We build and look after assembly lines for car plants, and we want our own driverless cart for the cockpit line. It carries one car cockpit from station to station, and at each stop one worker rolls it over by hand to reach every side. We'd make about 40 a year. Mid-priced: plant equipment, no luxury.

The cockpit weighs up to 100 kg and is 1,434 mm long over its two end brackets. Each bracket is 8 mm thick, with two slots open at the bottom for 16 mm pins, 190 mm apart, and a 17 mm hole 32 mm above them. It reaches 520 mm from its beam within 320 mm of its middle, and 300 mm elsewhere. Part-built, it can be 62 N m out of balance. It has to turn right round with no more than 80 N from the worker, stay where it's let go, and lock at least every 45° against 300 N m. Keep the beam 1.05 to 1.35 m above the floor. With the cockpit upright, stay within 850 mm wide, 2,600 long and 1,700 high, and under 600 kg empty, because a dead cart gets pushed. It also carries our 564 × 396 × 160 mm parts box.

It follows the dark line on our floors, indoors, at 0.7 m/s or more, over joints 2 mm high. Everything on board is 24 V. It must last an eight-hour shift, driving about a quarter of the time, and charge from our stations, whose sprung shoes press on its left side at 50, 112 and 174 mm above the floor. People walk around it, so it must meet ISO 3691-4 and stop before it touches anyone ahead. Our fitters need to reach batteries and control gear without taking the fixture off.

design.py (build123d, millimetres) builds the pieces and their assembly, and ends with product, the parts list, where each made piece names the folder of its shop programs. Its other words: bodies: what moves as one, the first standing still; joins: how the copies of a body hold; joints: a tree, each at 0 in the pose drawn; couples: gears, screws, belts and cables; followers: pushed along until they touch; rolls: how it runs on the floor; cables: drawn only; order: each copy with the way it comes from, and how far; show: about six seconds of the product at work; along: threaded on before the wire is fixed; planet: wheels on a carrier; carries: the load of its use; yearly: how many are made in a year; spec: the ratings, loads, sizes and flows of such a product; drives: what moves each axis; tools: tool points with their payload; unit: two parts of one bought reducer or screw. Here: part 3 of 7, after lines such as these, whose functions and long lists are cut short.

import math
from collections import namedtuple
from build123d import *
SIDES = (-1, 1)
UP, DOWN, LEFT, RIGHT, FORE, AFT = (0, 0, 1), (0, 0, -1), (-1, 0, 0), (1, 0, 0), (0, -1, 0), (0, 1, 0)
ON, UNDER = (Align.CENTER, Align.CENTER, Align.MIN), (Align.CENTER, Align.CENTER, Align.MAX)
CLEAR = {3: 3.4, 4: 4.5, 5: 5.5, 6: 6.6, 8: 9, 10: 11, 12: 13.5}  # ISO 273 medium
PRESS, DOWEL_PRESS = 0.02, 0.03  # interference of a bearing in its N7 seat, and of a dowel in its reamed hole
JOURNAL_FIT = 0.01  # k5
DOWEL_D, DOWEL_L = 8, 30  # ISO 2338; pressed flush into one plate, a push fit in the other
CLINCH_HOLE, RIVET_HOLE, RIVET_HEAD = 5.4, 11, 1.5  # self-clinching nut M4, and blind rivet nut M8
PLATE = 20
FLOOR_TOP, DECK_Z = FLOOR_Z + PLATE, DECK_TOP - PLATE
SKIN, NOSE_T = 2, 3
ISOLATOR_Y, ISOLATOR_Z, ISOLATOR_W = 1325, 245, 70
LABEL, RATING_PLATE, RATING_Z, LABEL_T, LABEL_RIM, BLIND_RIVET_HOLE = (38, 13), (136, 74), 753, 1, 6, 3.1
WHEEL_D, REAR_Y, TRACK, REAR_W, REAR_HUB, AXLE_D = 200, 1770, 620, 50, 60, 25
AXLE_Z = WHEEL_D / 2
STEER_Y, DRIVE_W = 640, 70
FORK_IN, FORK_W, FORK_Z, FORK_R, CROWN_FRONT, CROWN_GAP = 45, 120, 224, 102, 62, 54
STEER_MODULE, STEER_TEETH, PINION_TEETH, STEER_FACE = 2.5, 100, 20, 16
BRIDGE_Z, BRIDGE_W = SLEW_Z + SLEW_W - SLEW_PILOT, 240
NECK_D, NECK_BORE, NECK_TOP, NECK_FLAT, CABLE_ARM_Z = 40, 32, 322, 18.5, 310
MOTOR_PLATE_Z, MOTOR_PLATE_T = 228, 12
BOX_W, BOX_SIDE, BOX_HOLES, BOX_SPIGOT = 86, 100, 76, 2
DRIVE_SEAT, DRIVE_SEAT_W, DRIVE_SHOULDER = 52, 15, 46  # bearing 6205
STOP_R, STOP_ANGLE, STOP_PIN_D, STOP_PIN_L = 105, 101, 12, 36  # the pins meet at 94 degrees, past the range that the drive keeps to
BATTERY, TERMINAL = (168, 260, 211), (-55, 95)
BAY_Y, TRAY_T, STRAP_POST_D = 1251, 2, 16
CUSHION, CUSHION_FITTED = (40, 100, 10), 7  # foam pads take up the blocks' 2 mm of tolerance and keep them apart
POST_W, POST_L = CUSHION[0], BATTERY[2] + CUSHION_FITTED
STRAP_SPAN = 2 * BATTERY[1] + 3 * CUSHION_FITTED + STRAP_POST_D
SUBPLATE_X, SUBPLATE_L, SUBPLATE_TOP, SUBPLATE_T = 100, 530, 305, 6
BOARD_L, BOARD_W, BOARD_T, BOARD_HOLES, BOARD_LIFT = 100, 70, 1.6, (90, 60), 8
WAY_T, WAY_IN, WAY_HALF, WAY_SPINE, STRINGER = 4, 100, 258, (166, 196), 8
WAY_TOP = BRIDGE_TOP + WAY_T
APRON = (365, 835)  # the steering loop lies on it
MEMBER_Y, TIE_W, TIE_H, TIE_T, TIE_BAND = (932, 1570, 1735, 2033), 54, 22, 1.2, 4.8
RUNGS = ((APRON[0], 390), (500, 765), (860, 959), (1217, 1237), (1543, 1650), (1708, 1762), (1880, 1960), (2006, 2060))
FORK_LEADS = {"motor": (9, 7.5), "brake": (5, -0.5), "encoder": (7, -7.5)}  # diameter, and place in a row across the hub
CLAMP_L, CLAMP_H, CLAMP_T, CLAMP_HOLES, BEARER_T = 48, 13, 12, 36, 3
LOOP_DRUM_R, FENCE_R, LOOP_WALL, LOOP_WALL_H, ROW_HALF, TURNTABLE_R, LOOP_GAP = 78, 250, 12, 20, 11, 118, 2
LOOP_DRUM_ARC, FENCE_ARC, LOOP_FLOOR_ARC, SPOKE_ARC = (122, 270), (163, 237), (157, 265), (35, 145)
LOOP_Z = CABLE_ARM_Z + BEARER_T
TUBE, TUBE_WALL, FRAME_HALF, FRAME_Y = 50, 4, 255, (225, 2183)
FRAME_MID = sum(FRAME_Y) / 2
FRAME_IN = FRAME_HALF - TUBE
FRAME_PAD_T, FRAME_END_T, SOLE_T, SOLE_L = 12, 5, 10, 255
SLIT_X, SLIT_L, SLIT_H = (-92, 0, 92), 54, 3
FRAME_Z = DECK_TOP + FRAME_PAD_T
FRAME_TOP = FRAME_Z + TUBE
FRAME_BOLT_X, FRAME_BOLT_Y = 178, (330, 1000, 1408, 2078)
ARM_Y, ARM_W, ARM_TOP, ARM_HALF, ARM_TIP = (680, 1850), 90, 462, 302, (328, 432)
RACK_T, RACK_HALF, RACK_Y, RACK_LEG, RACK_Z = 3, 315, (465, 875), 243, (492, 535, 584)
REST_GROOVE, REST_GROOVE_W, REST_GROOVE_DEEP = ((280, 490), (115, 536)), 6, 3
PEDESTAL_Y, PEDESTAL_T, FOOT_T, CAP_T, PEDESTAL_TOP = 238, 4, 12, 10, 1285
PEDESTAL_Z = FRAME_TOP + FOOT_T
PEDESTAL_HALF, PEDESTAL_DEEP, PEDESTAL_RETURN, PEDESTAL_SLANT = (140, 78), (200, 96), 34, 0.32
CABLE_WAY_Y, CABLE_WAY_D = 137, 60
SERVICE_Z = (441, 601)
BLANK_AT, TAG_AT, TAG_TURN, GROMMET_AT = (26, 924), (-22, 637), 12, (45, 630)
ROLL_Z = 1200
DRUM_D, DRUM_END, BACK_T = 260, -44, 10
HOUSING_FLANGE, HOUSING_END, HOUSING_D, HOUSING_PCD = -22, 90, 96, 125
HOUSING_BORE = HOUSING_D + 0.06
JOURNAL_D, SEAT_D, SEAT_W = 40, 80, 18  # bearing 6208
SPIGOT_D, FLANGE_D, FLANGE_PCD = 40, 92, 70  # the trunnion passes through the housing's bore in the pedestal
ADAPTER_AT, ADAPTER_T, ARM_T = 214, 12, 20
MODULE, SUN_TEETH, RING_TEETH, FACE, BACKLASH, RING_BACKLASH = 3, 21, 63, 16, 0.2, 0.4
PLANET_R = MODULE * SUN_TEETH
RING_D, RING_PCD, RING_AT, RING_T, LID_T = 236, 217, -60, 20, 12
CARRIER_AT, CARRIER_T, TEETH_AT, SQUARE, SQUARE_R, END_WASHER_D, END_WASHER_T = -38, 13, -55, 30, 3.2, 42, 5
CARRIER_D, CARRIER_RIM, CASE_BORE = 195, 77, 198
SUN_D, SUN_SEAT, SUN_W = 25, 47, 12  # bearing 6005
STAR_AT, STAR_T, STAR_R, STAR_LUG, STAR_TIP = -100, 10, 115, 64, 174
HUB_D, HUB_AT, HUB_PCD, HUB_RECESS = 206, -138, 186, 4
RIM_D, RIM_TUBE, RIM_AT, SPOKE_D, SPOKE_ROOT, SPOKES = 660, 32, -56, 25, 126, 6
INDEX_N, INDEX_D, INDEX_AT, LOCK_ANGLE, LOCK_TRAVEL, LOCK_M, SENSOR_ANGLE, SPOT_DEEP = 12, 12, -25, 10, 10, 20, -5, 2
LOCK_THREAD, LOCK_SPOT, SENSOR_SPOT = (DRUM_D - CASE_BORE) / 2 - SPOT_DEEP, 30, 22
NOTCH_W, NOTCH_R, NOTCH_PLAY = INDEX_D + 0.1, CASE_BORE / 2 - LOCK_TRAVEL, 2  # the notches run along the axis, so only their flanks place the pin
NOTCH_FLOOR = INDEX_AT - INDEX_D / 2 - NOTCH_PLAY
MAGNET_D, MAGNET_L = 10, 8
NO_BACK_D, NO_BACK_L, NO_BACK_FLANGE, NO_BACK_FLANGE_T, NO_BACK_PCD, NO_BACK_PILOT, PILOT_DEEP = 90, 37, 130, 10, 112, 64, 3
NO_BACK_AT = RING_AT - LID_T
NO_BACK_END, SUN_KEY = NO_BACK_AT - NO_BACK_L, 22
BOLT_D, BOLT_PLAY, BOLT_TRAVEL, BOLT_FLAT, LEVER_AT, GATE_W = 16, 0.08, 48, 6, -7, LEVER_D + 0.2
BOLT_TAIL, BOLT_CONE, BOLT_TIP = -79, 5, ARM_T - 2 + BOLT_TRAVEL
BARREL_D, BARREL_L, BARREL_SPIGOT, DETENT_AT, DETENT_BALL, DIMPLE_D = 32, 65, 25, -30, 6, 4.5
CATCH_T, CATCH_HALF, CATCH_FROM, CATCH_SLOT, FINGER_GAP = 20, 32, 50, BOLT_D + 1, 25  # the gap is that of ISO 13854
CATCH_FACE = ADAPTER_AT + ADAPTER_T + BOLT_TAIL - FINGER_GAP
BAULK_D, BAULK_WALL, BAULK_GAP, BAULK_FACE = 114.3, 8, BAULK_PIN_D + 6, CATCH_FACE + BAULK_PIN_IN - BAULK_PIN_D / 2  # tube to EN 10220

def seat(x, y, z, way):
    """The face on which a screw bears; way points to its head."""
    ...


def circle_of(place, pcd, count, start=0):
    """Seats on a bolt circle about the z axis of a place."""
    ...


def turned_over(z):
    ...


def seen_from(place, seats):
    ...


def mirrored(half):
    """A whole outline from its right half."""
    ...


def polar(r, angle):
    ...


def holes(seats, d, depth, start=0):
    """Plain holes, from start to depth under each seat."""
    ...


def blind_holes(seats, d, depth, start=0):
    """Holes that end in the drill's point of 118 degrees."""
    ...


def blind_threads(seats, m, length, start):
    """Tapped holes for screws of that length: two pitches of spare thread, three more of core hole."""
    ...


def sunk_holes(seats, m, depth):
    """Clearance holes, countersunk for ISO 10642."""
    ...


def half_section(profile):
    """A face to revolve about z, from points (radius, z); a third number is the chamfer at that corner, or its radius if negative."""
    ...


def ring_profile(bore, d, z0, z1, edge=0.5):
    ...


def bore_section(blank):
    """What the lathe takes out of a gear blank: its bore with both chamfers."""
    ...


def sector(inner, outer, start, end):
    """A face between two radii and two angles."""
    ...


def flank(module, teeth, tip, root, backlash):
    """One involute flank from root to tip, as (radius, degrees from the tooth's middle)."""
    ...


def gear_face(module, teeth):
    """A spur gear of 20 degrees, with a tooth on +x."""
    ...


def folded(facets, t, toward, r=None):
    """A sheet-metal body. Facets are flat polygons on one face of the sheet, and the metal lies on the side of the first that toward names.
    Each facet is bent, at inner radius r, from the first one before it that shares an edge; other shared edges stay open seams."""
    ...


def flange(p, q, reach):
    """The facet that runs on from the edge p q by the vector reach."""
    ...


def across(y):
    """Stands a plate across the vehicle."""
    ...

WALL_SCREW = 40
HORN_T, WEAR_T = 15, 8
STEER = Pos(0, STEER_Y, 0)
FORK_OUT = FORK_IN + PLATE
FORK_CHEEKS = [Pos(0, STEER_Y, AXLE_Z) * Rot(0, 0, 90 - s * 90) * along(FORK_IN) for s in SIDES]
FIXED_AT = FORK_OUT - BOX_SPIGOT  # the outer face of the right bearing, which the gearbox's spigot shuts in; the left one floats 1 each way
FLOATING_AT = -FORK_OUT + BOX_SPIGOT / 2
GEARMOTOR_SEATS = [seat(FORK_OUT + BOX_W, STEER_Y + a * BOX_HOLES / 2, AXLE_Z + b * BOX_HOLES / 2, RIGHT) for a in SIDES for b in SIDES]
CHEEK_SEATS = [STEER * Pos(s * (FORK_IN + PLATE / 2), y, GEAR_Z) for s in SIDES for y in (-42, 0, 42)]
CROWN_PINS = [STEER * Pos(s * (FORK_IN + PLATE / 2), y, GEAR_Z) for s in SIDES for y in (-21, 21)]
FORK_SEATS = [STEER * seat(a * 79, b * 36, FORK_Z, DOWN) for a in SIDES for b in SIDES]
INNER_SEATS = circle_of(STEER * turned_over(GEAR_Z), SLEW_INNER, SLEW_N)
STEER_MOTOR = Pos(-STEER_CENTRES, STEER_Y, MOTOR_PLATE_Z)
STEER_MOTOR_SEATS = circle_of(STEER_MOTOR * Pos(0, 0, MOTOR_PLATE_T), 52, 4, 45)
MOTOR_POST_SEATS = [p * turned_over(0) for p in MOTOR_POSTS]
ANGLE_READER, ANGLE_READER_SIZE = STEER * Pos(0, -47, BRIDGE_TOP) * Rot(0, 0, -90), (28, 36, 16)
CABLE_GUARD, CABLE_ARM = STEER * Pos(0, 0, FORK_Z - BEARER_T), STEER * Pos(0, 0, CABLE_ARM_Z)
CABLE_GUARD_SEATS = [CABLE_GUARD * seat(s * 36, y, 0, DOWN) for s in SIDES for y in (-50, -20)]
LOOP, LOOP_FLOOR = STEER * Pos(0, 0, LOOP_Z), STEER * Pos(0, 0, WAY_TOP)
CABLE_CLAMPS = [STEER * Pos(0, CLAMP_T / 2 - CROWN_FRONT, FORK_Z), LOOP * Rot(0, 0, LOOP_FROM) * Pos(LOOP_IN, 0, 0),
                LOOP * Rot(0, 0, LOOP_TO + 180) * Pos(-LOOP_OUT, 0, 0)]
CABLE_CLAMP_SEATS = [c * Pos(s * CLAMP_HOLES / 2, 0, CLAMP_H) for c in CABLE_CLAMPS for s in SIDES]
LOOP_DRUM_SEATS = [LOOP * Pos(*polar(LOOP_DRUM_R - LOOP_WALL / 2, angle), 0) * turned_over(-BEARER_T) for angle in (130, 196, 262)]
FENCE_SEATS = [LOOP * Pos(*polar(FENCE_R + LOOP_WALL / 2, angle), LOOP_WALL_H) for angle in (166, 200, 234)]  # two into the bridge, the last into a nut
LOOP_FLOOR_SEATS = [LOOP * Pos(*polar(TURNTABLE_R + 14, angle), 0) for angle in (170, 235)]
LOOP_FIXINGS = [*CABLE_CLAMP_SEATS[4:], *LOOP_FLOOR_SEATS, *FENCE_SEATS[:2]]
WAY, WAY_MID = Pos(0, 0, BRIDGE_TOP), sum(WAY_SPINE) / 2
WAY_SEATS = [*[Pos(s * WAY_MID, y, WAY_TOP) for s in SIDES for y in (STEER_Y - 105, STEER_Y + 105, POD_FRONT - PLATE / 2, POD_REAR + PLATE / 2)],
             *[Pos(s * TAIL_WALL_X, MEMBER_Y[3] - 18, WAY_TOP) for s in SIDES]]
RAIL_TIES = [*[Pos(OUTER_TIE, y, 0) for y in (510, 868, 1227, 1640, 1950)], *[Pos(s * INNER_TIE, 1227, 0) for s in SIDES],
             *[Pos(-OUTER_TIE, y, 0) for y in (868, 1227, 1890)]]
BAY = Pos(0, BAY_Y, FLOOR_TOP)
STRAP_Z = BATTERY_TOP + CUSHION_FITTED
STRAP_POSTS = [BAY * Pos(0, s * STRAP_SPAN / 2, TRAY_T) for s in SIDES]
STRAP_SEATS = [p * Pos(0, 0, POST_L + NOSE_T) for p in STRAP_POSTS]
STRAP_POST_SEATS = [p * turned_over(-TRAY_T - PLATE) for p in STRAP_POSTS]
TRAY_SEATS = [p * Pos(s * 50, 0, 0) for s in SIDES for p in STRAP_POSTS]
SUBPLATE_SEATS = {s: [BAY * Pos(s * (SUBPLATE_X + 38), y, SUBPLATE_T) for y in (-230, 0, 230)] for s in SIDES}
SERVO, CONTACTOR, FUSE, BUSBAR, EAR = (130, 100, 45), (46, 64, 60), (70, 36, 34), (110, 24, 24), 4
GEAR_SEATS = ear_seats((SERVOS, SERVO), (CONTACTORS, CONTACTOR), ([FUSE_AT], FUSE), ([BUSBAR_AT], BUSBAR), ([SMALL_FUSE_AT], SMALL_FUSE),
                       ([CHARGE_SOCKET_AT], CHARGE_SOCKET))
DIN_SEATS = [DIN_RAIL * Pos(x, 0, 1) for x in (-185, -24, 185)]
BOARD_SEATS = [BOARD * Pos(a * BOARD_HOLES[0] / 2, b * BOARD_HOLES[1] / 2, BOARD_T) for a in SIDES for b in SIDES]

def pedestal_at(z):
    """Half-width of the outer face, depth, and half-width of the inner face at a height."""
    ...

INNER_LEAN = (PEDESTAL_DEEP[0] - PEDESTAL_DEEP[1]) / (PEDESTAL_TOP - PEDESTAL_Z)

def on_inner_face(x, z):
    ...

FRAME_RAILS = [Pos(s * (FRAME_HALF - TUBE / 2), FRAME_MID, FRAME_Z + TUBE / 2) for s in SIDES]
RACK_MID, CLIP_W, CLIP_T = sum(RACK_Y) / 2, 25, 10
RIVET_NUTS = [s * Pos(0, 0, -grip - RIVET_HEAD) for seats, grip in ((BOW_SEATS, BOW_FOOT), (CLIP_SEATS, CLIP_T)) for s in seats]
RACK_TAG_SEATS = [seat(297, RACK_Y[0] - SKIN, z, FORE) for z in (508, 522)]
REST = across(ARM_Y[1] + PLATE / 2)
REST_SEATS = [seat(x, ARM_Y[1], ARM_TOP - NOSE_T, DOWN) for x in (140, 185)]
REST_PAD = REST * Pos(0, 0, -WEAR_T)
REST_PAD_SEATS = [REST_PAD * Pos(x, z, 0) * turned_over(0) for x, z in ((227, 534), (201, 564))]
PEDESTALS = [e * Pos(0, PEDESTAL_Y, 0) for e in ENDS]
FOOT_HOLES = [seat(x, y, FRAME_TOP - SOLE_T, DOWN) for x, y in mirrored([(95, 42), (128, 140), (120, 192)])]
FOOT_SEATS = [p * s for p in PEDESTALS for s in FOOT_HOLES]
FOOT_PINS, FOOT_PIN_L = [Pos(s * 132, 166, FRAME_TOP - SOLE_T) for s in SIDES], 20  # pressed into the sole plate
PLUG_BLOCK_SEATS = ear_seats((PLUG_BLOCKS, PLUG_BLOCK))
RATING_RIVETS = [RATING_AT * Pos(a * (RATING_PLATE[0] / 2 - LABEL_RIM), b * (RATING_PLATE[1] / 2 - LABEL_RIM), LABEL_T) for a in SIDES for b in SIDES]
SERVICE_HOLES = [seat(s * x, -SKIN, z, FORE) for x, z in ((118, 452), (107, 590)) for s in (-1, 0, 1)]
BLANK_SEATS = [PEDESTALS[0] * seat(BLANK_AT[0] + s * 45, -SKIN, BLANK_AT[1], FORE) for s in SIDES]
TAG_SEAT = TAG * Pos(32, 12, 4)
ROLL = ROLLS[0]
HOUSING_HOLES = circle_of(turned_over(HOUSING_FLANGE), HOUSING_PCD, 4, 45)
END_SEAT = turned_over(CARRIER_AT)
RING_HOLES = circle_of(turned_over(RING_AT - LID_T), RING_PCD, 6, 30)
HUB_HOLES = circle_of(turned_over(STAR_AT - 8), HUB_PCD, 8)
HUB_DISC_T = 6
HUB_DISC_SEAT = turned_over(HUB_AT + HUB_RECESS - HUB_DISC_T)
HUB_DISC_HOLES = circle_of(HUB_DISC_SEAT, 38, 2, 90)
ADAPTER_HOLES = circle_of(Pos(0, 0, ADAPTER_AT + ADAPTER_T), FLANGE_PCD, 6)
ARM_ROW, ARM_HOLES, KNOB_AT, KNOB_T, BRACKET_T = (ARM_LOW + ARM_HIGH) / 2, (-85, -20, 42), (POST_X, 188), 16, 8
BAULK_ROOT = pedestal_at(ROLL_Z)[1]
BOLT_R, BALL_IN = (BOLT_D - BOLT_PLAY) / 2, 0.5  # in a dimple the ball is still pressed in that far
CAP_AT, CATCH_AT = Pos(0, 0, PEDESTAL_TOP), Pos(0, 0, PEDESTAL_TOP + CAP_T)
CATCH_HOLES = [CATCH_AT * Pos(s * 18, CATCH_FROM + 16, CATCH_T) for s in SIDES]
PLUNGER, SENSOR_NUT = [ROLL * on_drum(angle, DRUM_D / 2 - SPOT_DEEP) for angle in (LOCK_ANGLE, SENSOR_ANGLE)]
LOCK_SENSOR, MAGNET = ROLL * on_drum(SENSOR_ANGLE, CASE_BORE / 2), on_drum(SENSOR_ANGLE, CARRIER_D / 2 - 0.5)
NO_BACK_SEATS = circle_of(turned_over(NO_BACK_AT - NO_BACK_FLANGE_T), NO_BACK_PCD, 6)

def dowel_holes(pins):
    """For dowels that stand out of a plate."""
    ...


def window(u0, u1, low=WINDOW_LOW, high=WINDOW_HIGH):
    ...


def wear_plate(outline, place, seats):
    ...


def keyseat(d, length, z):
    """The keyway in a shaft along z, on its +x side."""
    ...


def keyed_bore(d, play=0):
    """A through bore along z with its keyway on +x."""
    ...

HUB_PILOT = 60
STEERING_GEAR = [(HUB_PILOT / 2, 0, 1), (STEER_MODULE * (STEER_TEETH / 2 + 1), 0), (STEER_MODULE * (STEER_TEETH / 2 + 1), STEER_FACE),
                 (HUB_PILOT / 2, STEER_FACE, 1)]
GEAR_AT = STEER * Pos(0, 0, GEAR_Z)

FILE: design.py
def make_steering_gear():
    with BuildPart() as gear:
        extrude(gear_face(STEER_MODULE, STEER_TEETH), amount=STEER_FACE, dir=UP)
        revolve(bore_section(STEERING_GEAR), Axis.Z, mode=Mode.SUBTRACT)
        sunk_holes(seen_from(GEAR_AT, INNER_SEATS), 5, STEER_FACE)
        holes(seen_from(GEAR_AT, FORK_SEATS), 8, PLATE + STEER_FACE)
        holes([Pos(0, STOP_R, STEER_FACE)], STOP_PIN_D - DOWEL_PRESS, STEER_FACE)
    return gear.part


PINION_BORE, PINION_W = 14, STEER_FACE + 2
PINION_BLANK = [(PINION_BORE / 2, 0, 0.5), (STEER_MODULE * (PINION_TEETH / 2 + 1), 0), (STEER_MODULE * (PINION_TEETH / 2 + 1), PINION_W),
                (PINION_BORE / 2, PINION_W, 0.5)]


def make_steering_pinion():
    with BuildPart() as pinion:
        extrude(gear_face(STEER_MODULE, PINION_TEETH), amount=PINION_W, dir=UP)
        revolve(bore_section(PINION_BLANK), Axis.Z, mode=Mode.SUBTRACT)
        keyed_bore(PINION_BORE)
    return pinion.part


def make_motor_plate():
    with BuildPart() as plate:
        with BuildSketch():
            with Locations((-13.5, 0)):
                RectangleRounded(93, 154, 12)
            Circle(20.2, mode=Mode.SUBTRACT)
        extrude(amount=MOTOR_PLATE_T)
        sunk_holes(seen_from(STEER_MOTOR, STEER_MOTOR_SEATS), 5, MOTOR_PLATE_T)
        holes(seen_from(STEER_MOTOR, MOTOR_POST_SEATS), CLEAR[8], MOTOR_PLATE_T)
    return plate.part


MOTOR_POST = [(CLEAR[8] / 2, MOTOR_PLATE_T), (10, MOTOR_PLATE_T, 0.5), (10, BRIDGE_Z - MOTOR_PLATE_Z, 0.5), (CLEAR[8] / 2, BRIDGE_Z - MOTOR_PLATE_Z)]


def turned(profile):
    with BuildPart() as piece:
        revolve(half_section(profile), Axis.Z)
    return piece.part


def make_motor_post():
    return turned(MOTOR_POST)


FORK_AT = STEER * Pos(0, 0, FORK_Z)


def make_fork_crown():
    with BuildPart() as crown:
        with BuildSketch():
            Circle(FORK_R)
            Circle(HUB_PILOT / 2 + 0.2, mode=Mode.SUBTRACT)
            Rectangle(CROWN_GAP, FORK_R, align=(Align.CENTER, Align.MAX), mode=Mode.SUBTRACT)  # the leads leave toward the front
            with Locations((0, -CROWN_FRONT)):
                Rectangle(2 * FORK_R, FORK_R, align=(Align.CENTER, Align.MAX), mode=Mode.SUBTRACT)
        extrude(amount=PLATE)
        sunk_holes(seen_from(FORK_AT, CHEEK_SEATS), 8, PLATE)
        holes(seen_from(FORK_AT, CROWN_PINS), DOWEL_D - DOWEL_PRESS, PLATE)
        holes(seen_from(FORK_AT, FORK_SEATS), CLEAR[8], PLATE)
        holes(seen_from(FORK_AT, CABLE_GUARD_SEATS), 5, BEARER_T + PLATE)
    return crown.part


def make_cable_guard():
    """Lies between the leads and the tyre."""
    side = FORK_IN - 1
    with BuildPart() as guard:
        with BuildSketch() as plan:
            Polygon((-side, 10), (-side, -CROWN_FRONT), (-12, -108), (FORK_OUT, -108), (FORK_OUT, -CROWN_FRONT - 6), (side, -CROWN_FRONT - 6), (side, 10), align=None)
            fillet(plan.vertices(), 6)
        extrude(amount=BEARER_T, dir=UP)
        holes(seen_from(CABLE_GUARD, CABLE_GUARD_SEATS), CLEAR[5], BEARER_T)
        holes(seen_from(CABLE_GUARD, CABLE_CLAMP_SEATS[:2]), 4, CLAMP_H + BEARER_T)
    return guard.part


def make_cable_arm():
    """A turntable that carries the loop's drum and inner clamp round with the fork, so that the leads in the hub are not twisted.
    Its round edge stays level with the loop's floor, and the angle reader stands in its window."""
    with BuildPart() as arm:
        with BuildSketch() as plan:
            Circle(TURNTABLE_R)
            add(sector(31, LOOP_DRUM_R - LOOP_WALL, SPOKE_ARC[1], SPOKE_ARC[0] + 360), mode=Mode.SUBTRACT)
            fillet(plan.faces()[0].inner_wires()[0].vertices(), 3)
            with BuildSketch(mode=Mode.SUBTRACT):
                Circle(NECK_D / 2 + 0.1)
                with Locations((NECK_FLAT + 0.1, 0)):
                    Rectangle(NECK_D, NECK_D, align=(Align.MIN, Align.CENTER), mode=Mode.SUBTRACT)
        extrude(amount=BEARER_T, dir=UP)
        holes(seen_from(CABLE_ARM, CABLE_CLAMP_SEATS[2:4]), 4, CLAMP_H + BEARER_T)
        sunk_holes(seen_from(CABLE_ARM, LOOP_DRUM_SEATS), 4, BEARER_T)
    return arm.part


def loop_wall(inner, arc):
    """It reaches to within 2 of the deck, so that no lead climbs over it."""
    with BuildSketch(mode=Mode.PRIVATE) as plan:
        add(sector(inner, inner + LOOP_WALL, *arc))
        fillet(plan.vertices(), 4)
    extrude(plan.sketch, amount=LOOP_WALL_H, dir=UP)


def make_loop_drum():
    with BuildPart() as drum:
        loop_wall(LOOP_DRUM_R - LOOP_WALL, LOOP_DRUM_ARC)
        holes(seen_from(LOOP, LOOP_DRUM_SEATS), 4, BEARER_T + LOOP_WALL_H)
    return drum.part


def make_loop_fence():
    with BuildPart() as fence:
        loop_wall(FENCE_R, FENCE_ARC)
        sunk_holes(seen_from(LOOP, FENCE_SEATS), 4, LOOP_WALL_H)
    return fence.part


def make_loop_floor():
    """The leads roll on it; every screw head in their track lies below its face."""
    outer, t = FENCE_R + LOOP_WALL + LOOP_GAP, LOOP_Z - WAY_TOP
    with BuildPart() as floor:
        with BuildSketch() as plan:
            add(sector(TURNTABLE_R + LOOP_GAP, outer, *LOOP_FLOOR_ARC))
            with Locations((0, polar(outer, FENCE_ARC[1])[1])):
                Rectangle(2 * outer, outer, align=(Align.CENTER, Align.MAX), mode=Mode.SUBTRACT)
            fillet(plan.vertices(), 4)
        extrude(amount=t, dir=UP)
        holes(seen_from(LOOP_FLOOR, [*CABLE_CLAMP_SEATS[4:], *FENCE_SEATS]), CLEAR[4], LOOP_WALL_H + t)
        sunk_holes(seen_from(LOOP_FLOOR, LOOP_FLOOR_SEATS), 4, t)
        holes(seen_from(LOOP_FLOOR, WAY_SEATS[:1]), 11, 0, -t)  # round a tray screw's head
    return floor.part

def make_cable_clamp():
    """Each arch is 0.5 lower than its lead."""
    with BuildPart() as clamp:
        with BuildSketch(Plane.XZ):
            Rectangle(CLAMP_L, CLAMP_H, align=(Align.CENTER, Align.MIN))
            for d, x in FORK_LEADS.values():
                with Locations((x, -0.5)):
                    SlotOverall(2 * d, d - 0.2, 90, mode=Mode.SUBTRACT)
        extrude(amount=CLAMP_T / 2, both=True)
        holes(seen_from(CABLE_CLAMPS[0], CABLE_CLAMP_SEATS[:2]), CLEAR[4], CLAMP_H)
    return clamp.part


def make_fork_cheek():
    with BuildPart() as cheek:
        with BuildSketch():
            Polygon(*mirrored([(FORK_W / 2 - 10, -BOX_SIDE / 2 - 2), (FORK_W / 2, 8 - BOX_SIDE / 2), (FORK_W / 2, FORK_Z - AXLE_Z)]), align=None)
            Circle(DRIVE_SHOULDER / 2, mode=Mode.SUBTRACT)
        extrude(amount=PLATE)
        holes([Pos(0, 0, PLATE)], DRIVE_SEAT, DRIVE_SEAT_W + BOX_SPIGOT)  # H7: the outer ring slides in
        holes(seen_from(FORK_CHEEKS[1], GEARMOTOR_SEATS), 8, BOX_W + PLATE)
        blind_threads(seen_from(FORK_CHEEKS[1], CHEEK_SEATS[3:]), 8, WALL_SCREW, PLATE)
        dowel_holes(seen_from(FORK_CHEEKS[1], CROWN_PINS[2:]))
    return cheek.part


AXLE_END, AXLE_KEY, COLLAR_D, AXLE_WASHER_T = FORK_OUT + BOX_W + BOX_SPIGOT, 50, 32, 3
AXLE_KEYS = (0, FORK_OUT + BOX_W / 2)
AXLE_R = (AXLE_D + JOURNAL_FIT) / 2
# Each bearing comes on from its own end and is pressed over its own width only: the gearbox's seat is 0.03 smaller
DRIVE_AXLE = [(0, FLOATING_AT + 1), (AXLE_R, FLOATING_AT + 1, 1), (AXLE_R, FLOATING_AT + DRIVE_SEAT_W), (COLLAR_D / 2, FLOATING_AT + DRIVE_SEAT_W, 0.5),
              (COLLAR_D / 2, -DRIVE_W / 2, 0.5), (AXLE_R, -DRIVE_W / 2), (AXLE_R, FIXED_AT), (AXLE_R - 0.015, FIXED_AT + 1), (AXLE_R - 0.015, AXLE_END - 1, 1),
              (0, AXLE_END - 1)]
AXLE_ENDS = [Pos(0, 0, AXLE_END), turned_over(FLOATING_AT)]
AXLE_SEATS = [p * Pos(0, 0, AXLE_WASHER_T) for p in AXLE_ENDS]
AXLE_SPACER = ring_profile(AXLE_D + 0.2, COLLAR_D, 0, FIXED_AT - DRIVE_SEAT_W - DRIVE_W / 2)


def make_drive_axle():
    with BuildPart() as axle:
        revolve(half_section(DRIVE_AXLE), Axis.Z)
        for z in AXLE_KEYS:
            keyseat(AXLE_D, AXLE_KEY, z)
        blind_threads(AXLE_SEATS, 8, 20, 0)
    return axle.part


def make_axle_spacer():
    return turned(AXLE_SPACER)


# ---------------------------------------------------------------- battery bay

def make_battery_tray():
    half, end = BATTERY[0] / 2 + 4.5, STRAP_SPAN / 2 + 15
    floor = [(x, y, 0) for x, y in mirrored([(half, -end), (half, end)])]
    with BuildPart() as tray:
        add(folded([floor, flange(floor[0], floor[1], (0, 0, 28)), flange(floor[2], floor[3], (0, 0, 28))], TRAY_T, UP))
        holes(seen_from(BAY, TRAY_SEATS), CLEAR[6], TRAY_T)
        holes(seen_from(BAY, STRAP_SEATS), CLEAR[8], DECK_Z)
    return tray.part


STRAP = Pos(0, BAY_Y, STRAP_Z)


def make_battery_strap():
    web = [(x, y, 0) for x, y in mirrored([(25, -STRAP_SPAN / 2 - 15), (25, STRAP_SPAN / 2 + 15)])]
    with BuildPart() as strap:
        add(folded([web, flange(web[0], web[1], (0, 0, 22)), flange(web[2], web[3], (0, 0, 22))], NOSE_T, UP))
        holes(seen_from(STRAP, STRAP_SEATS), CLEAR[8], NOSE_T)
    return strap.part


def make_strap_post():
    with BuildPart() as post:
        Box(POST_W, STRAP_POST_D, POST_L, align=ON)
        blind_threads(seen_from(STRAP_POSTS[0], STRAP_POST_SEATS[:1]), 8, WALL_SCREW, PLATE + TRAY_T)
        blind_threads(seen_from(STRAP_POSTS[0], STRAP_SEATS[:1]), 8, 20, NOSE_T)
    return post.part


def make_battery_pad():
    with BuildPart() as pad:
        Box(*CUSHION, align=ON)
    return pad.part


def make_harness_tray():
    """An apron for the steering loop, a ladder down each side, through whose gaps the leads drop to their sockets, and four members across."""
    bays = lambda spans: [(a[1], b[0]) for a, b in zip(spans, spans[1:])]
    members = [(y - TIE_W / 2, y + TIE_W / 2) for y in MEMBER_Y]
    reader, room = ANGLE_READER.position.Y, ANGLE_READER_SIZE[0] / 2 + 2

    def opening(x0, x1, y0, y1):
        with Locations(((x0 + x1) / 2, (y0 + y1) / 2)):
            RectangleRounded(abs(x1 - x0), y1 - y0, 2, mode=Mode.SUBTRACT)

    with BuildPart() as tray:
        with BuildSketch():
            with Locations((0, APRON[0])):
                RectangleRounded(2 * WAY_HALF, RUNGS[-1][1] - APRON[0], 8, align=(Align.CENTER, Align.MIN))
            for y0, y1 in bays([APRON, *members]):
                opening(-WAY_IN, WAY_IN, y0, y1)
            for s in SIDES:
                for y0, y1 in bays(RUNGS):
                    opening(s * WAY_SPINE[1], s * (WAY_HALF - STRINGER + 2 * STRINGER * (s < 0 and y0 < ISOLATOR_Y < y1)), y0, y1)  # open at the isolator
                    if y0 > APRON[1]:
                        opening(s * (WAY_IN + STRINGER), s * WAY_SPINE[0], y0, y1)
            with Locations((0, STEER_Y)):
                Circle(NECK_D / 2 + 4, mode=Mode.SUBTRACT)
            opening(-20, 20, reader - room, reader + room)
            opening(0, WAY_MID, reader - 2.1, reader + 2.1)  # the angle reader's lead is bedded in it with silicone, under the turntable
            with Locations(*[p * Pos(s * (TIE_W / 2 + 2), 0, 0) for p in RAIL_TIES for s in SIDES]):
                Rectangle(4, TIE_BAND + 2, mode=Mode.SUBTRACT)
        extrude(amount=WAY_T)
        holes(seen_from(WAY, WAY_SEATS), CLEAR[5], WAY_T)
        holes(seen_from(WAY, LOOP_FIXINGS), CLEAR[4], 2 * PLATE)
        holes(seen_from(WAY, [FENCE_SEATS[2], *PLUG_BLOCK_SEATS[2:]]), CLINCH_HOLE, 2 * PLATE)
    return tray.part


def subplate(s, *threads):
    fold = [(s * SUBPLATE_X, y * SUBPLATE_L / 2, 0) for y in SIDES]
    with BuildPart() as plate:
        add(folded([flange(*fold, (0, 0, SUBPLATE_TOP - FLOOR_TOP)), flange(*fold, (s * 52, 0, 0))], SUBPLATE_T, (s, 0, 0), 9))
        holes(seen_from(BAY, SUBPLATE_SEATS[s]), CLEAR[6], SUBPLATE_T)
        for m, seats in threads:
            holes(seen_from(BAY, seats), m, PLATE)
    return plate.part


def make_power_subplate():
    return subplate(-1, (4, GEAR_SEATS))


def make_signal_subplate():
    return subplate(1, (5, DIN_SEATS), (3, BOARD_SEATS))


def make_interface_board():
    with BuildPart() as board:
        with BuildSketch():
            Rectangle(BOARD_L, BOARD_W)
            with GridLocations(*BOARD_HOLES, 2, 2):
                Circle(1.6, mode=Mode.SUBTRACT)
        extrude(amount=BOARD_T)
    return board.part


# ---------------------------------------------------------------- fixture frame

TUBE_R = 6
RAIL_HALF = FRAME_MID - FRAME_Y[0] - TUBE / 2 - FRAME_END_T * math.sqrt(2)


def square_tube(half):
    with BuildSketch(Plane.XZ, mode=Mode.PRIVATE) as section:
        RectangleRounded(TUBE, TUBE, TUBE_R)
        RectangleRounded(TUBE - 2 * TUBE_WALL, TUBE - 2 * TUBE_WALL, TUBE_R - TUBE_WALL, mode=Mode.SUBTRACT)
    extrude(section.sketch, amount=half, both=True)


def frame_rail(s):
    k = s > 0
    with BuildPart() as rail:
        square_tube(RAIL_HALF + TUBE)
        for end in SIDES:
            split(bisect_by=Plane((0, end * RAIL_HALF, 0), z_dir=(s, end, 0)), keep=Keep.BOTTOM)
        holes(seen_from(FRAME_RAILS[k], [p for p in RIVET_NUTS if s * p.position.X > 0]), RIVET_HOLE, 2 * TUBE_WALL)
    return rail.part


def make_left_frame_rail():
    return frame_rail(-1)


def make_right_frame_rail():
    return frame_rail(1)


def make_cross_tube():
    with BuildPart() as piece:
        square_tube(FRAME_IN)
        holes([Pos(0, 0, 0)], 6, TUBE)  # vent
    return piece.part


def make_frame_end():
    y = FRAME_Y[0]
    notch = [(52, y, FRAME_Z), (26, y, FRAME_Z + 26)]
    face = [*mirrored(notch), *[(x, y, z) for x, z in mirrored([(FRAME_IN, FRAME_Z), (FRAME_IN, FRAME_TOP)])[::-1]]]
    with BuildPart() as end:
        add(folded([face, *[flange((s * FRAME_IN, y, FRAME_Z), (s * FRAME_IN, y, FRAME_TOP), (s * TUBE, TUBE, 0)) for s in SIDES]], FRAME_END_T, AFT))
        holes([seat(s * 172, y, FRAME_Z + 16, FORE) for s in SIDES], 10, FRAME_END_T)
        with Locations(*[(x, y, FRAME_TOP) for x in SLIT_X]):
            Box(SLIT_L, 2 * FRAME_END_T, 2 * SLIT_H, mode=Mode.SUBTRACT)  # slits between the welds to the sole plate
    return end.part


SOLE = Pos(0, 0, FRAME_TOP - SOLE_T)


def make_sole_plate():
    """Both are faced and reamed in one set-up after the frame is welded."""
    front = FRAME_Y[0] + FRAME_END_T
    with BuildPart() as plate:
        with BuildSketch():
            Polygon(*mirrored([(FRAME_IN - 5, front), (FRAME_IN, front + 5), (FRAME_IN, FRAME_Y[0] + SOLE_L)]), align=None)
            with Locations((0, PEDESTAL_Y + CABLE_WAY_Y)):
                Circle(CABLE_WAY_D / 2, mode=Mode.SUBTRACT)
            with Locations(*[(s * FRAME_BOLT_X, FRAME_BOLT_Y[0]) for s in SIDES]):
                Circle(16, mode=Mode.SUBTRACT)  # reach to the frame bolts
        extrude(amount=SOLE_T)
        holes(seen_from(SOLE, FOOT_SEATS[:6]), CLEAR[10], SOLE_T)
        holes(seen_from(SOLE, [PEDESTALS[0] * p for p in FOOT_PINS]), DOWEL_D - DOWEL_PRESS, 0, -SOLE_T)
    return plate.part


def make_frame_pad():
    with BuildPart() as pad:
        with BuildSketch():
            with Locations((-24, 0)):
                RectangleRounded(FRAME_HALF - FRAME_BOLT_X + 16, 64, 5, align=(Align.MIN, Align.CENTER))
            Circle(CLEAR[12] / 2, mode=Mode.SUBTRACT)
        extrude(amount=FRAME_PAD_T)
    return pad.part


def make_cross_arm():
    half = ARM_W / 2
    top = [(x, y, ARM_TOP) for x, y in mirrored([(ARM_HALF, -half), (ARM_HALF, half)])]
    webs = [[(x, s * half, z) for x, z in mirrored([(FRAME_HALF, FRAME_TOP), (ARM_HALF, ARM_TOP - 22), (ARM_HALF, ARM_TOP)])] for s in SIDES]
    lips = [flange((s * ARM_HALF, -half, ARM_TOP), (s * ARM_HALF, half, ARM_TOP), (s * (ARM_TIP[0] - ARM_HALF), 0, ARM_TIP[1] - ARM_TOP)) for s in SIDES]
    with BuildPart() as arm:
        add(folded([top, *webs, *lips], NOSE_T, DOWN))
        holes(seen_from(Pos(0, ARM_Y[1], 0), REST_SEATS), CLEAR[6], NOSE_T)
    return arm.part


def make_column_rest():
    with BuildPart() as rest:
        with BuildSketch() as outline:
            Polygon((125, ARM_TOP), (270, ARM_TOP), (270, 512), (195, 592), (178, 575), (226, 520), (125, 548), align=None)
            fillet(outline.vertices(), 3)
        extrude(amount=PLATE)
        with BuildSketch():
            SlotArc(Edge.make_line(*REST_GROOVE), REST_GROOVE_W)
        extrude(amount=REST_GROOVE_DEEP, mode=Mode.SUBTRACT)
        blind_threads(seen_from(REST, REST_SEATS), 6, 16, 0)
        holes(seen_from(REST, REST_PAD_SEATS), 5, WEAR_T + PLATE)
    return rest.part


def make_rest_pad():
    return wear_plate([(262, 513), (192, 587), (177, 573), (222, 521)], REST_PAD, REST_PAD_SEATS)


RACK_END = across(RACK_Y[0] + RACK_T)


def make_rack_end():
    under, ledge, top = RACK_Z
    with BuildPart() as end:
        with BuildSketch():
            Polygon(*mirrored([(RACK_LEG, under), (RACK_LEG, FRAME_TOP), (RACK_HALF, FRAME_TOP), (RACK_HALF, ledge), (RACK_LEG - 10, ledge),
                               (RACK_LEG - 10, top)]), align=None)
        extrude(amount=RACK_T)
        holes(seen_from(RACK_END, RACK_TAG_SEATS), CLEAR[5], SKIN + RACK_T)
    return end.part


def make_rack_side():
    (under, ledge, _), y0, y1, leg = RACK_Z, RACK_Y[0] + RACK_T, RACK_Y[1] - RACK_T, 45
    face = [(-RACK_HALF, y, z) for y, z in ((y0, ledge), (y0, FRAME_TOP), (y0 + leg, FRAME_TOP), (y0 + leg, under), (y1 - leg, under), (y1 - leg, FRAME_TOP),
                                            (y1, FRAME_TOP), (y1, ledge))]
    with BuildPart() as side:
        add(folded([face, flange(face[0], face[-1], (78, 0, 0))], RACK_T, RIGHT, 4))
    return side.part


def make_rack_guide():
    low, knee, x = RACK_Z[0] + 3, RACK_Z[1] + 22, -RACK_HALF
    fold = [(x, 660, knee), (x, 835, knee)]
    with BuildPart() as guide:
        add(folded([[*fold, (x, 745, low), (x, 560, low)], [*fold, (x - 14, 835, knee + 30), (x - 14, 680, knee + 30)]], RACK_T, LEFT, 4))
    return guide.part


def make_rack_clip():
    with BuildPart() as clip:
        with BuildSketch():
            with Locations((0, -16)):
                Rectangle(CLIP_W, 80, align=(Align.CENTER, Align.MIN))
        extrude(amount=CLIP_T)
        holes([Pos(0, 0, CLIP_T)], CLEAR[8], CLIP_T)
    return clip.part


RACK_TAG = across(RACK_Y[0])


def make_rack_tag():
    with BuildPart() as tag:
        with BuildSketch():
            with Locations((313, 531)):
                RectangleRounded(54, 60, 4)
            with Locations((318, 551)):
                Circle(3, mode=Mode.SUBTRACT)
        extrude(amount=SKIN)
        holes(seen_from(RACK_TAG, RACK_TAG_SEATS), CLEAR[5], SKIN)
    return tag.part


# ---------------------------------------------------------------- pedestals

def tapered(low, high, inset):
    return mirrored([(pedestal_at(z)[0] - inset, z) for z in (low, high)])


PEDESTAL_FACE, FOOT = across(PEDESTAL_T), Pos(0, 0, FRAME_TOP)
HOUSING_ON_FACE = [Pos(0, 0, ROLL_Z) * Rot(-90, 0, 0) * s for s in HOUSING_HOLES]


def pedestal_face(front):
    with BuildPart() as face:
        with BuildSketch():
            Polygon(*tapered(PEDESTAL_Z, PEDESTAL_TOP, 0), align=None)
            window(-90, 90, SERVICE_Z[0] + 28, SERVICE_Z[1] - 28)
            with Locations((0, ROLL_Z)):
                Circle(HOUSING_D / 2 + 1, mode=Mode.SUBTRACT)
            if front:
                with Locations(BLANK_AT):
                    RectangleRounded(64, 30, 5, mode=Mode.SUBTRACT)
                with Locations((TAG_AT[0] - 4, TAG_AT[1] + 36), (TAG_AT[0] - 37, TAG_AT[1] - 22)):
                    Circle(3.5, mode=Mode.SUBTRACT)
        extrude(amount=PEDESTAL_T)
        holes(seen_from(PEDESTAL_FACE, HOUSING_ON_FACE), CLEAR[10], 2 * PLATE)
        holes(seen_from(PEDESTAL_FACE, SERVICE_HOLES), 4, PLATE)
        if front:
            holes(seen_from(PEDESTALS[0] * PEDESTAL_FACE, [*BLANK_SEATS, TAG_SEAT]), 4, PLATE)
            holes(seen_from(PEDESTALS[0] * PEDESTAL_FACE, RATING_RIVETS), BLIND_RIVET_HOLE, PLATE)
    return face.part


def make_front_pedestal_face():
    return pedestal_face(True)


def make_rear_pedestal_face():
    return pedestal_face(False)


ENTRY_Y, ENTRY_Z, ENTRY_D = 68, 1178, 16
SIDE_LEAN = (pedestal_at(PEDESTAL_Z)[0] - pedestal_at(PEDESTAL_TOP)[0]) / (PEDESTAL_TOP - PEDESTAL_Z)
SENSOR_ENTRY = seat(pedestal_at(ENTRY_Z)[0] - PEDESTAL_SLANT * (ENTRY_Y - PEDESTAL_RETURN), ENTRY_Y, ENTRY_Z, (1, PEDESTAL_SLANT, SIDE_LEAN))


def make_pedestal_shell():
    ends = [(z, *pedestal_at(z)) for z in (PEDESTAL_Z + 0.3, PEDESTAL_TOP)]
    inner = {s: [(s * narrow, deep, z) for z, _, deep, narrow in ends] for s in SIDES}
    facets = [inner[-1] + inner[1][::-1]]
    for s in SIDES:
        outer = [(s * half, PEDESTAL_RETURN, z) for z, half, _, _ in ends]
        facets += [inner[s] + outer[::-1], flange(*outer, (0, PEDESTAL_T - PEDESTAL_RETURN, 0))]
    with BuildPart() as shell:
        add(folded(facets, PEDESTAL_T, FORE))
        holes([on_inner_face(0, ROLL_Z)], FLANGE_D + 5, PEDESTAL_T)
        holes(seen_from(PEDESTALS[0], PLUG_BLOCK_SEATS[:2]), 4, EAR + PEDESTAL_T)
        holes([on_inner_face(*GROMMET_AT)], 25, PEDESTAL_T)
        holes([SENSOR_ENTRY], ENTRY_D, PEDESTAL_T)
    return shell.part


def make_pedestal_foot():
    """Faced and reamed after the pedestal is welded, square to its face and in one set-up with the head plate's bore."""
    with BuildPart() as foot:
        with BuildSketch():
            with Locations((0, 104)):
                RectangleRounded(300, 220, 6)
            with Locations((0, CABLE_WAY_Y)):
                Circle(CABLE_WAY_D / 2, mode=Mode.SUBTRACT)
        extrude(amount=FOOT_T)
        holes(seen_from(FOOT, FOOT_HOLES), 10, SOLE_T + FOOT_T)
        holes(seen_from(FOOT, FOOT_PINS), DOWEL_D, 0, -SOLE_T - FOOT_T)
    return foot.part


def make_pedestal_cap():
    half, deep, narrow = pedestal_at(PEDESTAL_TOP)
    with BuildPart() as cap:
        with BuildSketch() as plan:
            Polygon(*mirrored([(half - 1, 1), (half - 1, PEDESTAL_RETURN), (narrow - 1, deep - 1)]), align=None)
            fillet(plan.vertices(), 6)
        extrude(amount=CAP_T)
        holes(seen_from(CAP_AT, CATCH_HOLES), 10, CATCH_T + CAP_T)
    return cap.part


def make_latch_keeper():
    """Screwed tight with the bolt in its slot and the adapter level."""
    floor, half = CATCH_FACE + FINGER_GAP - BOLT_TRAVEL - 3, CATCH_SLOT / 2
    with BuildPart() as keeper:
        with BuildSketch() as plan:
            Polygon(*mirrored([(CATCH_HALF, CATCH_FROM), (CATCH_HALF, CATCH_FACE), (half + 3, CATCH_FACE), (half, CATCH_FACE - 3), (half, floor)]), align=None)
            fillet([v for v in plan.vertices() if abs(v.X) > CATCH_HALF - 1], 6)
        extrude(amount=CATCH_T, dir=UP)
        holes(seen_from(CATCH_AT, CATCH_HOLES), CLEAR[10], CATCH_T)
    return keeper.part


def make_baulk_ring():
    """Stands round the trunnion, cut to the lean of the pedestal's inner face. Its one gap, on top, lets the latch's pin by."""
    with BuildPart() as ring:
        with BuildSketch(Plane.XY.offset(BAULK_FACE)):
            Circle(BAULK_D / 2)
            Circle(BAULK_D / 2 - BAULK_WALL, mode=Mode.SUBTRACT)
            Rectangle(BAULK_GAP, BAULK_D, align=(Align.CENTER, Align.MAX), mode=Mode.SUBTRACT)
        extrude(amount=-BAULK_FACE)
        split(bisect_by=Plane((0, 0, BAULK_ROOT), z_dir=(0, -INNER_LEAN, 1)))
    return ring.part


def make_head_plate():
    with BuildPart() as plate:
        with BuildSketch():
            RectangleRounded(130, 130, 10)
            Circle(HOUSING_BORE / 2, mode=Mode.SUBTRACT)  # bored after welding
        extrude(amount=FOOT_T)
        holes(HOUSING_HOLES, 10, 2 * PLATE)
    return plate.part


def make_service_cover():
    with BuildPart() as cover:
        with BuildSketch() as outline:
            Polygon(*tapered(*SERVICE_Z, 10), align=None)
            fillet(outline.vertices(), 3)
        extrude(amount=SKIN)
        holes(seen_from(across(0), SERVICE_HOLES), CLEAR[4], SKIN)
    return cover.part


def make_blanking_plate():
    with BuildPart() as plate:
        with BuildSketch():
            Polygon(*mirrored([(45, -24), (56, -8), (56, 8), (45, 24)]), align=None)
        extrude(amount=SKIN)
        holes([Pos(s * 45, 0, SKIN) for s in SIDES], CLEAR[4], SKIN)
    return plate.part


# ---------------------------------------------------------------- roll axis

SEAT_R, JOURNAL_R, SUN_SEAT_R, SUN_R = (SEAT_D - PRESS) / 2, (JOURNAL_D + JOURNAL_FIT) / 2, (SUN_SEAT - PRESS) / 2, (SUN_D + JOURNAL_FIT) / 2
HOUSING = [(SEAT_R, HOUSING_FLANGE, 0.5), (75, HOUSING_FLANGE, 1), (75, -BACK_T, 0.5), (HOUSING_D / 2, -BACK_T), (HOUSING_D / 2, HOUSING_END, 1),
           (SEAT_R, HOUSING_END, 0.5),
           (SEAT_R, HOUSING_END - SEAT_W), (36, HOUSING_END - SEAT_W), (36, HOUSING_FLANGE + SEAT_W), (SEAT_R, HOUSING_FLANGE + SEAT_W)]
CARRIER_BACK, SHAFT_END, SQUARE_END = CARRIER_AT + CARRIER_T, CARRIER_AT + END_WASHER_T + 1, HOUSING_FLANGE + 0.5
FRONT_SEAT_END, REAR_SEAT = HOUSING_FLANGE + SEAT_W, HOUSING_END - SEAT_W
RELIEF = [(JOURNAL_R, FRONT_SEAT_END), (JOURNAL_R - 0.2, FRONT_SEAT_END + 2), (JOURNAL_R - 0.2, REAR_SEAT - 2), (JOURNAL_R, REAR_SEAT)]
TRUNNION = [(0, SHAFT_END), (JOURNAL_R, SHAFT_END, 1), *RELIEF, (JOURNAL_R, HOUSING_END), (25, HOUSING_END, 0.5), (25, HOUSING_END + 4),
            (FLANGE_D / 2, HOUSING_END + 4, 1), (FLANGE_D / 2, ADAPTER_AT, 1), (SPIGOT_D / 2 - 0.02, ADAPTER_AT), (SPIGOT_D / 2 - 0.02, ADAPTER_AT + 10, 1),
            (0, ADAPTER_AT + 10)]
SLEEVE = ring_profile(JOURNAL_D + 0.3, 48, FRONT_SEAT_END, REAR_SEAT)
RING_BORE, CASE_R, CASE_LIP = RING_D / 2 + 0.15, RING_D / 2 + 5, RING_AT - 3
CASE_BACK = [(HOUSING_BORE / 2, 0, 1), (DRUM_D / 2, 0, 1), (DRUM_D / 2, DRUM_END, 2), (CASE_R, DRUM_END), (CASE_R, CASE_LIP, 0.5), (RING_BORE, CASE_LIP, 0.5),
             (RING_BORE, RING_AT + RING_T), (CASE_BORE / 2, RING_AT + RING_T, 0.5), (CASE_BORE / 2, -BACK_T), (HOUSING_BORE / 2, -BACK_T, 0.5)]
RING_TIP, RING_ROOT = MODULE * (RING_TEETH / 2 - 0.8), MODULE * (RING_TEETH / 2 + 1.25)
BOSS_END, BOSS_R = NO_BACK_AT - PILOT_DEEP, NO_BACK_PILOT / 2 - 0.02
LIP_ROOM = 1  # the lid seats on the ring gear at any thickness of its plate
CASE_LID = [(SUN_SEAT_R, RING_AT, 0.5), (RING_BORE - 0.03, RING_AT, 0.5), (RING_BORE - 0.03, CASE_LIP - LIP_ROOM), (CASE_R, CASE_LIP - LIP_ROOM, 0.5),
            (CASE_R, NO_BACK_AT, 2), (BOSS_R, NO_BACK_AT), (BOSS_R, BOSS_END, 0.5), (21, BOSS_END, 0.5), (21, RING_AT - SUN_W), (SUN_SEAT_R, RING_AT - SUN_W)]
GEAR_TIP = MODULE * (SUN_TEETH / 2 + 1)
SUN_END, HUB_SEAT, INPUT_END = BOSS_END - SUN_KEY - 2, NO_BACK_END - 1, HUB_AT + HUB_RECESS + 0.5
SUN_KEY_AT, HUB_KEY_AT = (BOSS_END + SUN_END) / 2, (HUB_SEAT + INPUT_END) / 2
SUN = [(0, SUN_END), (SUN_D / 2 - 0.02, SUN_END, 0.5), (SUN_D / 2 - 0.02, RING_AT - SUN_W - 1), (SUN_R, RING_AT - SUN_W), (SUN_R, RING_AT), (16, RING_AT),
       (16, TEETH_AT), (GEAR_TIP, TEETH_AT), (GEAR_TIP, TEETH_AT + FACE), (0, TEETH_AT + FACE)]
BUSH_D, PLANET_PIN_D, PIN_SHANK = 18, 16, 14
PLANET = [(BUSH_D / 2, TEETH_AT, 0.5), (GEAR_TIP, TEETH_AT), (GEAR_TIP, TEETH_AT + FACE), (BUSH_D / 2, TEETH_AT + FACE, 0.5)]
PLANET_PIN = [(0, TEETH_AT - 3.2), (12, TEETH_AT - 3.2, 0.5), (12, TEETH_AT - 0.2), (PLANET_PIN_D / 2 - 0.02, TEETH_AT - 0.2),
              (PLANET_PIN_D / 2 - 0.02, CARRIER_AT),
              (PIN_SHANK / 2 + PRESS, CARRIER_AT), (PIN_SHANK / 2 + PRESS, CARRIER_BACK - 1, 0.6), (0, CARRIER_BACK - 1)]
SQUARE_HOLE, SQUARE_CORNER = SQUARE + 0.05, SQUARE_R + 0.3
WASHER_SEAT, LAND_R = CARRIER_AT + END_WASHER_T, 25  # the end screw draws the land against the bearing's inner ring
CARRIER = [(END_WASHER_D / 2 + 1, CARRIER_AT, 0.5), (CARRIER_D / 2, CARRIER_AT, 1), (CARRIER_D / 2, -BACK_T - 2, 1), (CARRIER_RIM, -BACK_T - 2, 0.5),
           (CARRIER_RIM, HOUSING_FLANGE), (SQUARE / 2 - 0.5, HOUSING_FLANGE), (SQUARE / 2 - 0.5, WASHER_SEAT), (END_WASHER_D / 2 + 1, WASHER_SEAT)]
END_COLLAR = [(0, CARRIER_AT), (50, CARRIER_AT, 1), (50, CARRIER_BACK, 1), (LAND_R, CARRIER_BACK), (LAND_R, HOUSING_FLANGE, 0.5),
              (JOURNAL_R + 0.02, HOUSING_FLANGE, 0.5), (JOURNAL_R + 0.02, WASHER_SEAT), (0, WASHER_SEAT)]
HUB = [(SUN_D / 2, HUB_AT + HUB_RECESS, 0.5), (39, HUB_AT + HUB_RECESS), (39, HUB_AT), (63, HUB_AT, -8), (77, STAR_AT - 8, -5), (HUB_D / 2, STAR_AT - 8, 1),
       (HUB_D / 2, STAR_AT, 0.5), (49.9, STAR_AT), (49.9, STAR_AT + 2, 0.5),
       (NO_BACK_D / 2 + 2, STAR_AT + 2, 0.5), (NO_BACK_D / 2 + 2, HUB_SEAT), (SUN_D / 2, HUB_SEAT, 0.5)]
HUB_RING = ring_profile(71, 77.9, HUB_AT, HUB_AT + HUB_RECESS, 0.6)
GUIDE_KNOB = [(0, 0), (19, 0, -4), (19, KNOB_T, -4), (0, KNOB_T)]
BARREL = [(BOLT_D / 2, -BARREL_L, 0.5), (BARREL_D / 2, -BARREL_L, 2), (BARREL_D / 2, 0, 0.5), ((BARREL_SPIGOT + DOWEL_PRESS) / 2, 0),
          ((BARREL_SPIGOT + DOWEL_PRESS) / 2, ARM_T - 0.5, 1), (BOLT_D / 2, ARM_T - 0.5)]
BOLT = [(0, BOLT_TAIL), (BOLT_R, BOLT_TAIL, 1.5), (BOLT_R, BOLT_TIP - BOLT_CONE), (BOLT_R - 2.5, BOLT_TIP), (0, BOLT_TIP)]


def make_bearing_housing():
    with BuildPart() as housing:
        revolve(half_section(HOUSING), Axis.Z)
        sunk_holes(HOUSING_HOLES, 10, -HOUSING_FLANGE - BACK_T)
    return housing.part


def make_trunnion():
    with BuildPart() as shaft:
        revolve(half_section(TRUNNION), Axis.Z)
        with BuildSketch(Plane.XY.offset(SHAFT_END)):
            Circle(JOURNAL_D)
            RectangleRounded(SQUARE, SQUARE, SQUARE_CORNER, mode=Mode.SUBTRACT)  # the square that takes the planet carrier's torque
        extrude(amount=SQUARE_END - SHAFT_END, mode=Mode.SUBTRACT)
        blind_threads(ADAPTER_HOLES, 10, 30, ADAPTER_T)
        blind_threads([END_SEAT], 8, 20, 0)
    return shaft.part

def make_bearing_sleeve():
    return turned(SLEEVE)


def make_case_back():
    with BuildPart() as back:
        revolve(half_section(CASE_BACK), Axis.Z)
        holes(HOUSING_HOLES, CLEAR[10], -HOUSING_FLANGE)
        blind_threads(RING_HOLES, 6, 45, LID_T + RING_T)
        for place, m, spot in ((PLUNGER, LOCK_M, LOCK_SPOT), (SENSOR_NUT, 12, SENSOR_SPOT)):
            holes(seen_from(ROLL, [place]), spot, 0, -2 * SPOT_DEEP)
            holes(seen_from(ROLL, [place]), m, LOCK_THREAD + 2)
    return back.part


def make_housing_spacer():
    with BuildPart() as spacer:
        with BuildSketch(Plane.XY.offset(-BACK_T)):
            Circle(75)
            Circle(HOUSING_D / 2 + 0.2, mode=Mode.SUBTRACT)
        extrude(amount=BACK_T)
        holes(HOUSING_HOLES, CLEAR[10], -HOUSING_FLANGE)
    return spacer.part


def ring_teeth():
    """The face inside the ring gear, with a gap on +x; each flank is an arc through the involute."""
    side, step, edges = flank(MODULE, RING_TEETH, RING_ROOT, RING_TIP, -RING_BACKLASH), 360 / RING_TEETH, []
    at = lambda r, a: Vector(*polar(r, a), RING_AT)
    (_, wide), (_, narrow) = side[0], side[-1]
    for a in (k * step for k in range(RING_TEETH)):
        edges += [Edge.make_three_point_arc(*[at(r, a + s * w) for r, w in (side[0], side[3], side[-1])]) for s in SIDES]
        edges += [Edge.make_line(at(RING_ROOT, a - narrow), at(RING_ROOT, a + narrow)), Edge.make_line(at(RING_TIP, a + wide), at(RING_TIP, a + step - wide))]
    return Face(Wire.combine(edges)[0])


def make_ring_gear():
    with BuildPart() as ring:
        with Locations((0, 0, RING_AT)):
            Cylinder(RING_D / 2, RING_T, align=ON)
        extrude(ring_teeth(), amount=RING_T, dir=UP, mode=Mode.SUBTRACT)
        holes(RING_HOLES, CLEAR[6], LID_T + RING_T)
    return ring.part


def make_case_lid():
    with BuildPart() as lid:
        revolve(half_section(CASE_LID), Axis.Z)
        sunk_holes(RING_HOLES, 6, LID_T)
        holes(NO_BACK_SEATS, 6, NO_BACK_FLANGE_T + LID_T)
    return lid.part


def make_sun_shaft():
    with BuildPart() as sun:
        revolve(half_section([*SUN[:-3], (0, TEETH_AT)]), Axis.Z)
        extrude(Pos(0, 0, TEETH_AT) * gear_face(MODULE, SUN_TEETH), amount=FACE, dir=UP)
        keyseat(SUN_D, SUN_KEY, SUN_KEY_AT)
    return sun.part


def make_planet():
    with BuildPart() as planet:
        extrude(Pos(0, 0, TEETH_AT) * gear_face(MODULE, SUN_TEETH), amount=FACE, dir=UP)
        revolve(bore_section(PLANET), Axis.Z, mode=Mode.SUBTRACT)
    return planet.part


def make_planet_pin():
    return turned(PLANET_PIN)


def make_planet_carrier():
    with BuildPart() as carrier:
        revolve(half_section(CARRIER), Axis.Z)
        with BuildSketch(Plane.XY.offset(CARRIER_BACK)):
            Circle(CARRIER_RIM)
            Circle(LAND_R, mode=Mode.SUBTRACT)
        extrude(amount=HOUSING_FLANGE - CARRIER_BACK, mode=Mode.SUBTRACT)
        with BuildSketch():
            RectangleRounded(SQUARE_HOLE, SQUARE_HOLE, SQUARE_R)
        extrude(amount=CARRIER_AT, mode=Mode.SUBTRACT)
        holes(circle_of(END_SEAT, 2 * PLANET_R, 3), PIN_SHANK, CARRIER_T)
        with BuildSketch(Plane.XY.offset(NOTCH_FLOOR)):
            with PolarLocations(NOTCH_R + LOCK_TRAVEL, INDEX_N, -LOCK_ANGLE):
                SlotCenterToCenter(2 * LOCK_TRAVEL, NOTCH_W)
        extrude(amount=-NOTCH_FLOOR, mode=Mode.SUBTRACT)
        blind_holes([MAGNET], MAGNET_D + 0.1, MAGNET_L, -1)
    return carrier.part


def make_end_collar():
    with BuildPart() as collar:
        revolve(half_section(END_COLLAR), Axis.Z)
        sunk_holes([END_SEAT], 8, END_WASHER_T)
    return collar.part


FELT_T = 4  # squeezed to 3


def make_friction_ring():  # damps the rear adapter, and keeps dust from its bearing
    with BuildPart() as ring:
        with BuildSketch(Plane.XY.offset(HOUSING_FLANGE)):
            Circle(49)
            Circle(SEAT_D / 2 + 1, mode=Mode.SUBTRACT)
        extrude(amount=-FELT_T)
    return ring.part


def make_hub():
    with BuildPart() as hub:
        revolve(half_section(HUB), Axis.Z)
        keyed_bore(SUN_D)
        holes(HUB_HOLES, CLEAR[6], 8)
        blind_threads(HUB_DISC_HOLES, 5, 16, 0)
    return hub.part


def make_hub_ring():
    return turned(HUB_RING)


def make_hub_disc():
    with BuildPart() as disc:
        with BuildSketch(Plane.XY.offset(HUB_AT + HUB_RECESS)):
            Circle(28)
        extrude(amount=-HUB_DISC_T)
        sunk_holes([HUB_DISC_SEAT], 8, HUB_DISC_T)
        holes(HUB_DISC_HOLES, CLEAR[5], HUB_DISC_T)
        holes(circle_of(HUB_DISC_SEAT, 38, 4, 45), 6.5, HUB_DISC_T)
    return disc.part


def make_star():
    with BuildPart() as star:
        with BuildSketch(Plane.XY.offset(STAR_AT)) as outline:
            Circle(STAR_R)
            with PolarLocations(STAR_R, SPOKES, 30):
                Polygon((-15, -STAR_LUG / 2), (STAR_TIP - STAR_R - 22, -STAR_LUG / 2), (STAR_TIP - STAR_R, -20), (STAR_TIP - STAR_R, 20),
                        (STAR_TIP - STAR_R - 22, STAR_LUG / 2), (-15, STAR_LUG / 2), align=None)
            fillet([v for v in outline.vertices() if abs(math.hypot(v.X, v.Y) - STAR_R) < 0.01], 12)
            with PolarLocations(SPOKE_ROOT - 1.5, SPOKES, 30):
                Rectangle(STAR_TIP, SPOKE_D + 0.1, align=(Align.MIN, Align.CENTER), mode=Mode.SUBTRACT)
                with Locations(*[(0, s * SPOKE_D / 2) for s in SIDES]):
                    Circle(3, mode=Mode.SUBTRACT)  # corner reliefs
            Circle(50.1, mode=Mode.SUBTRACT)
        extrude(amount=STAR_T)
        holes(HUB_HOLES, 6, PLATE)
    return star.part
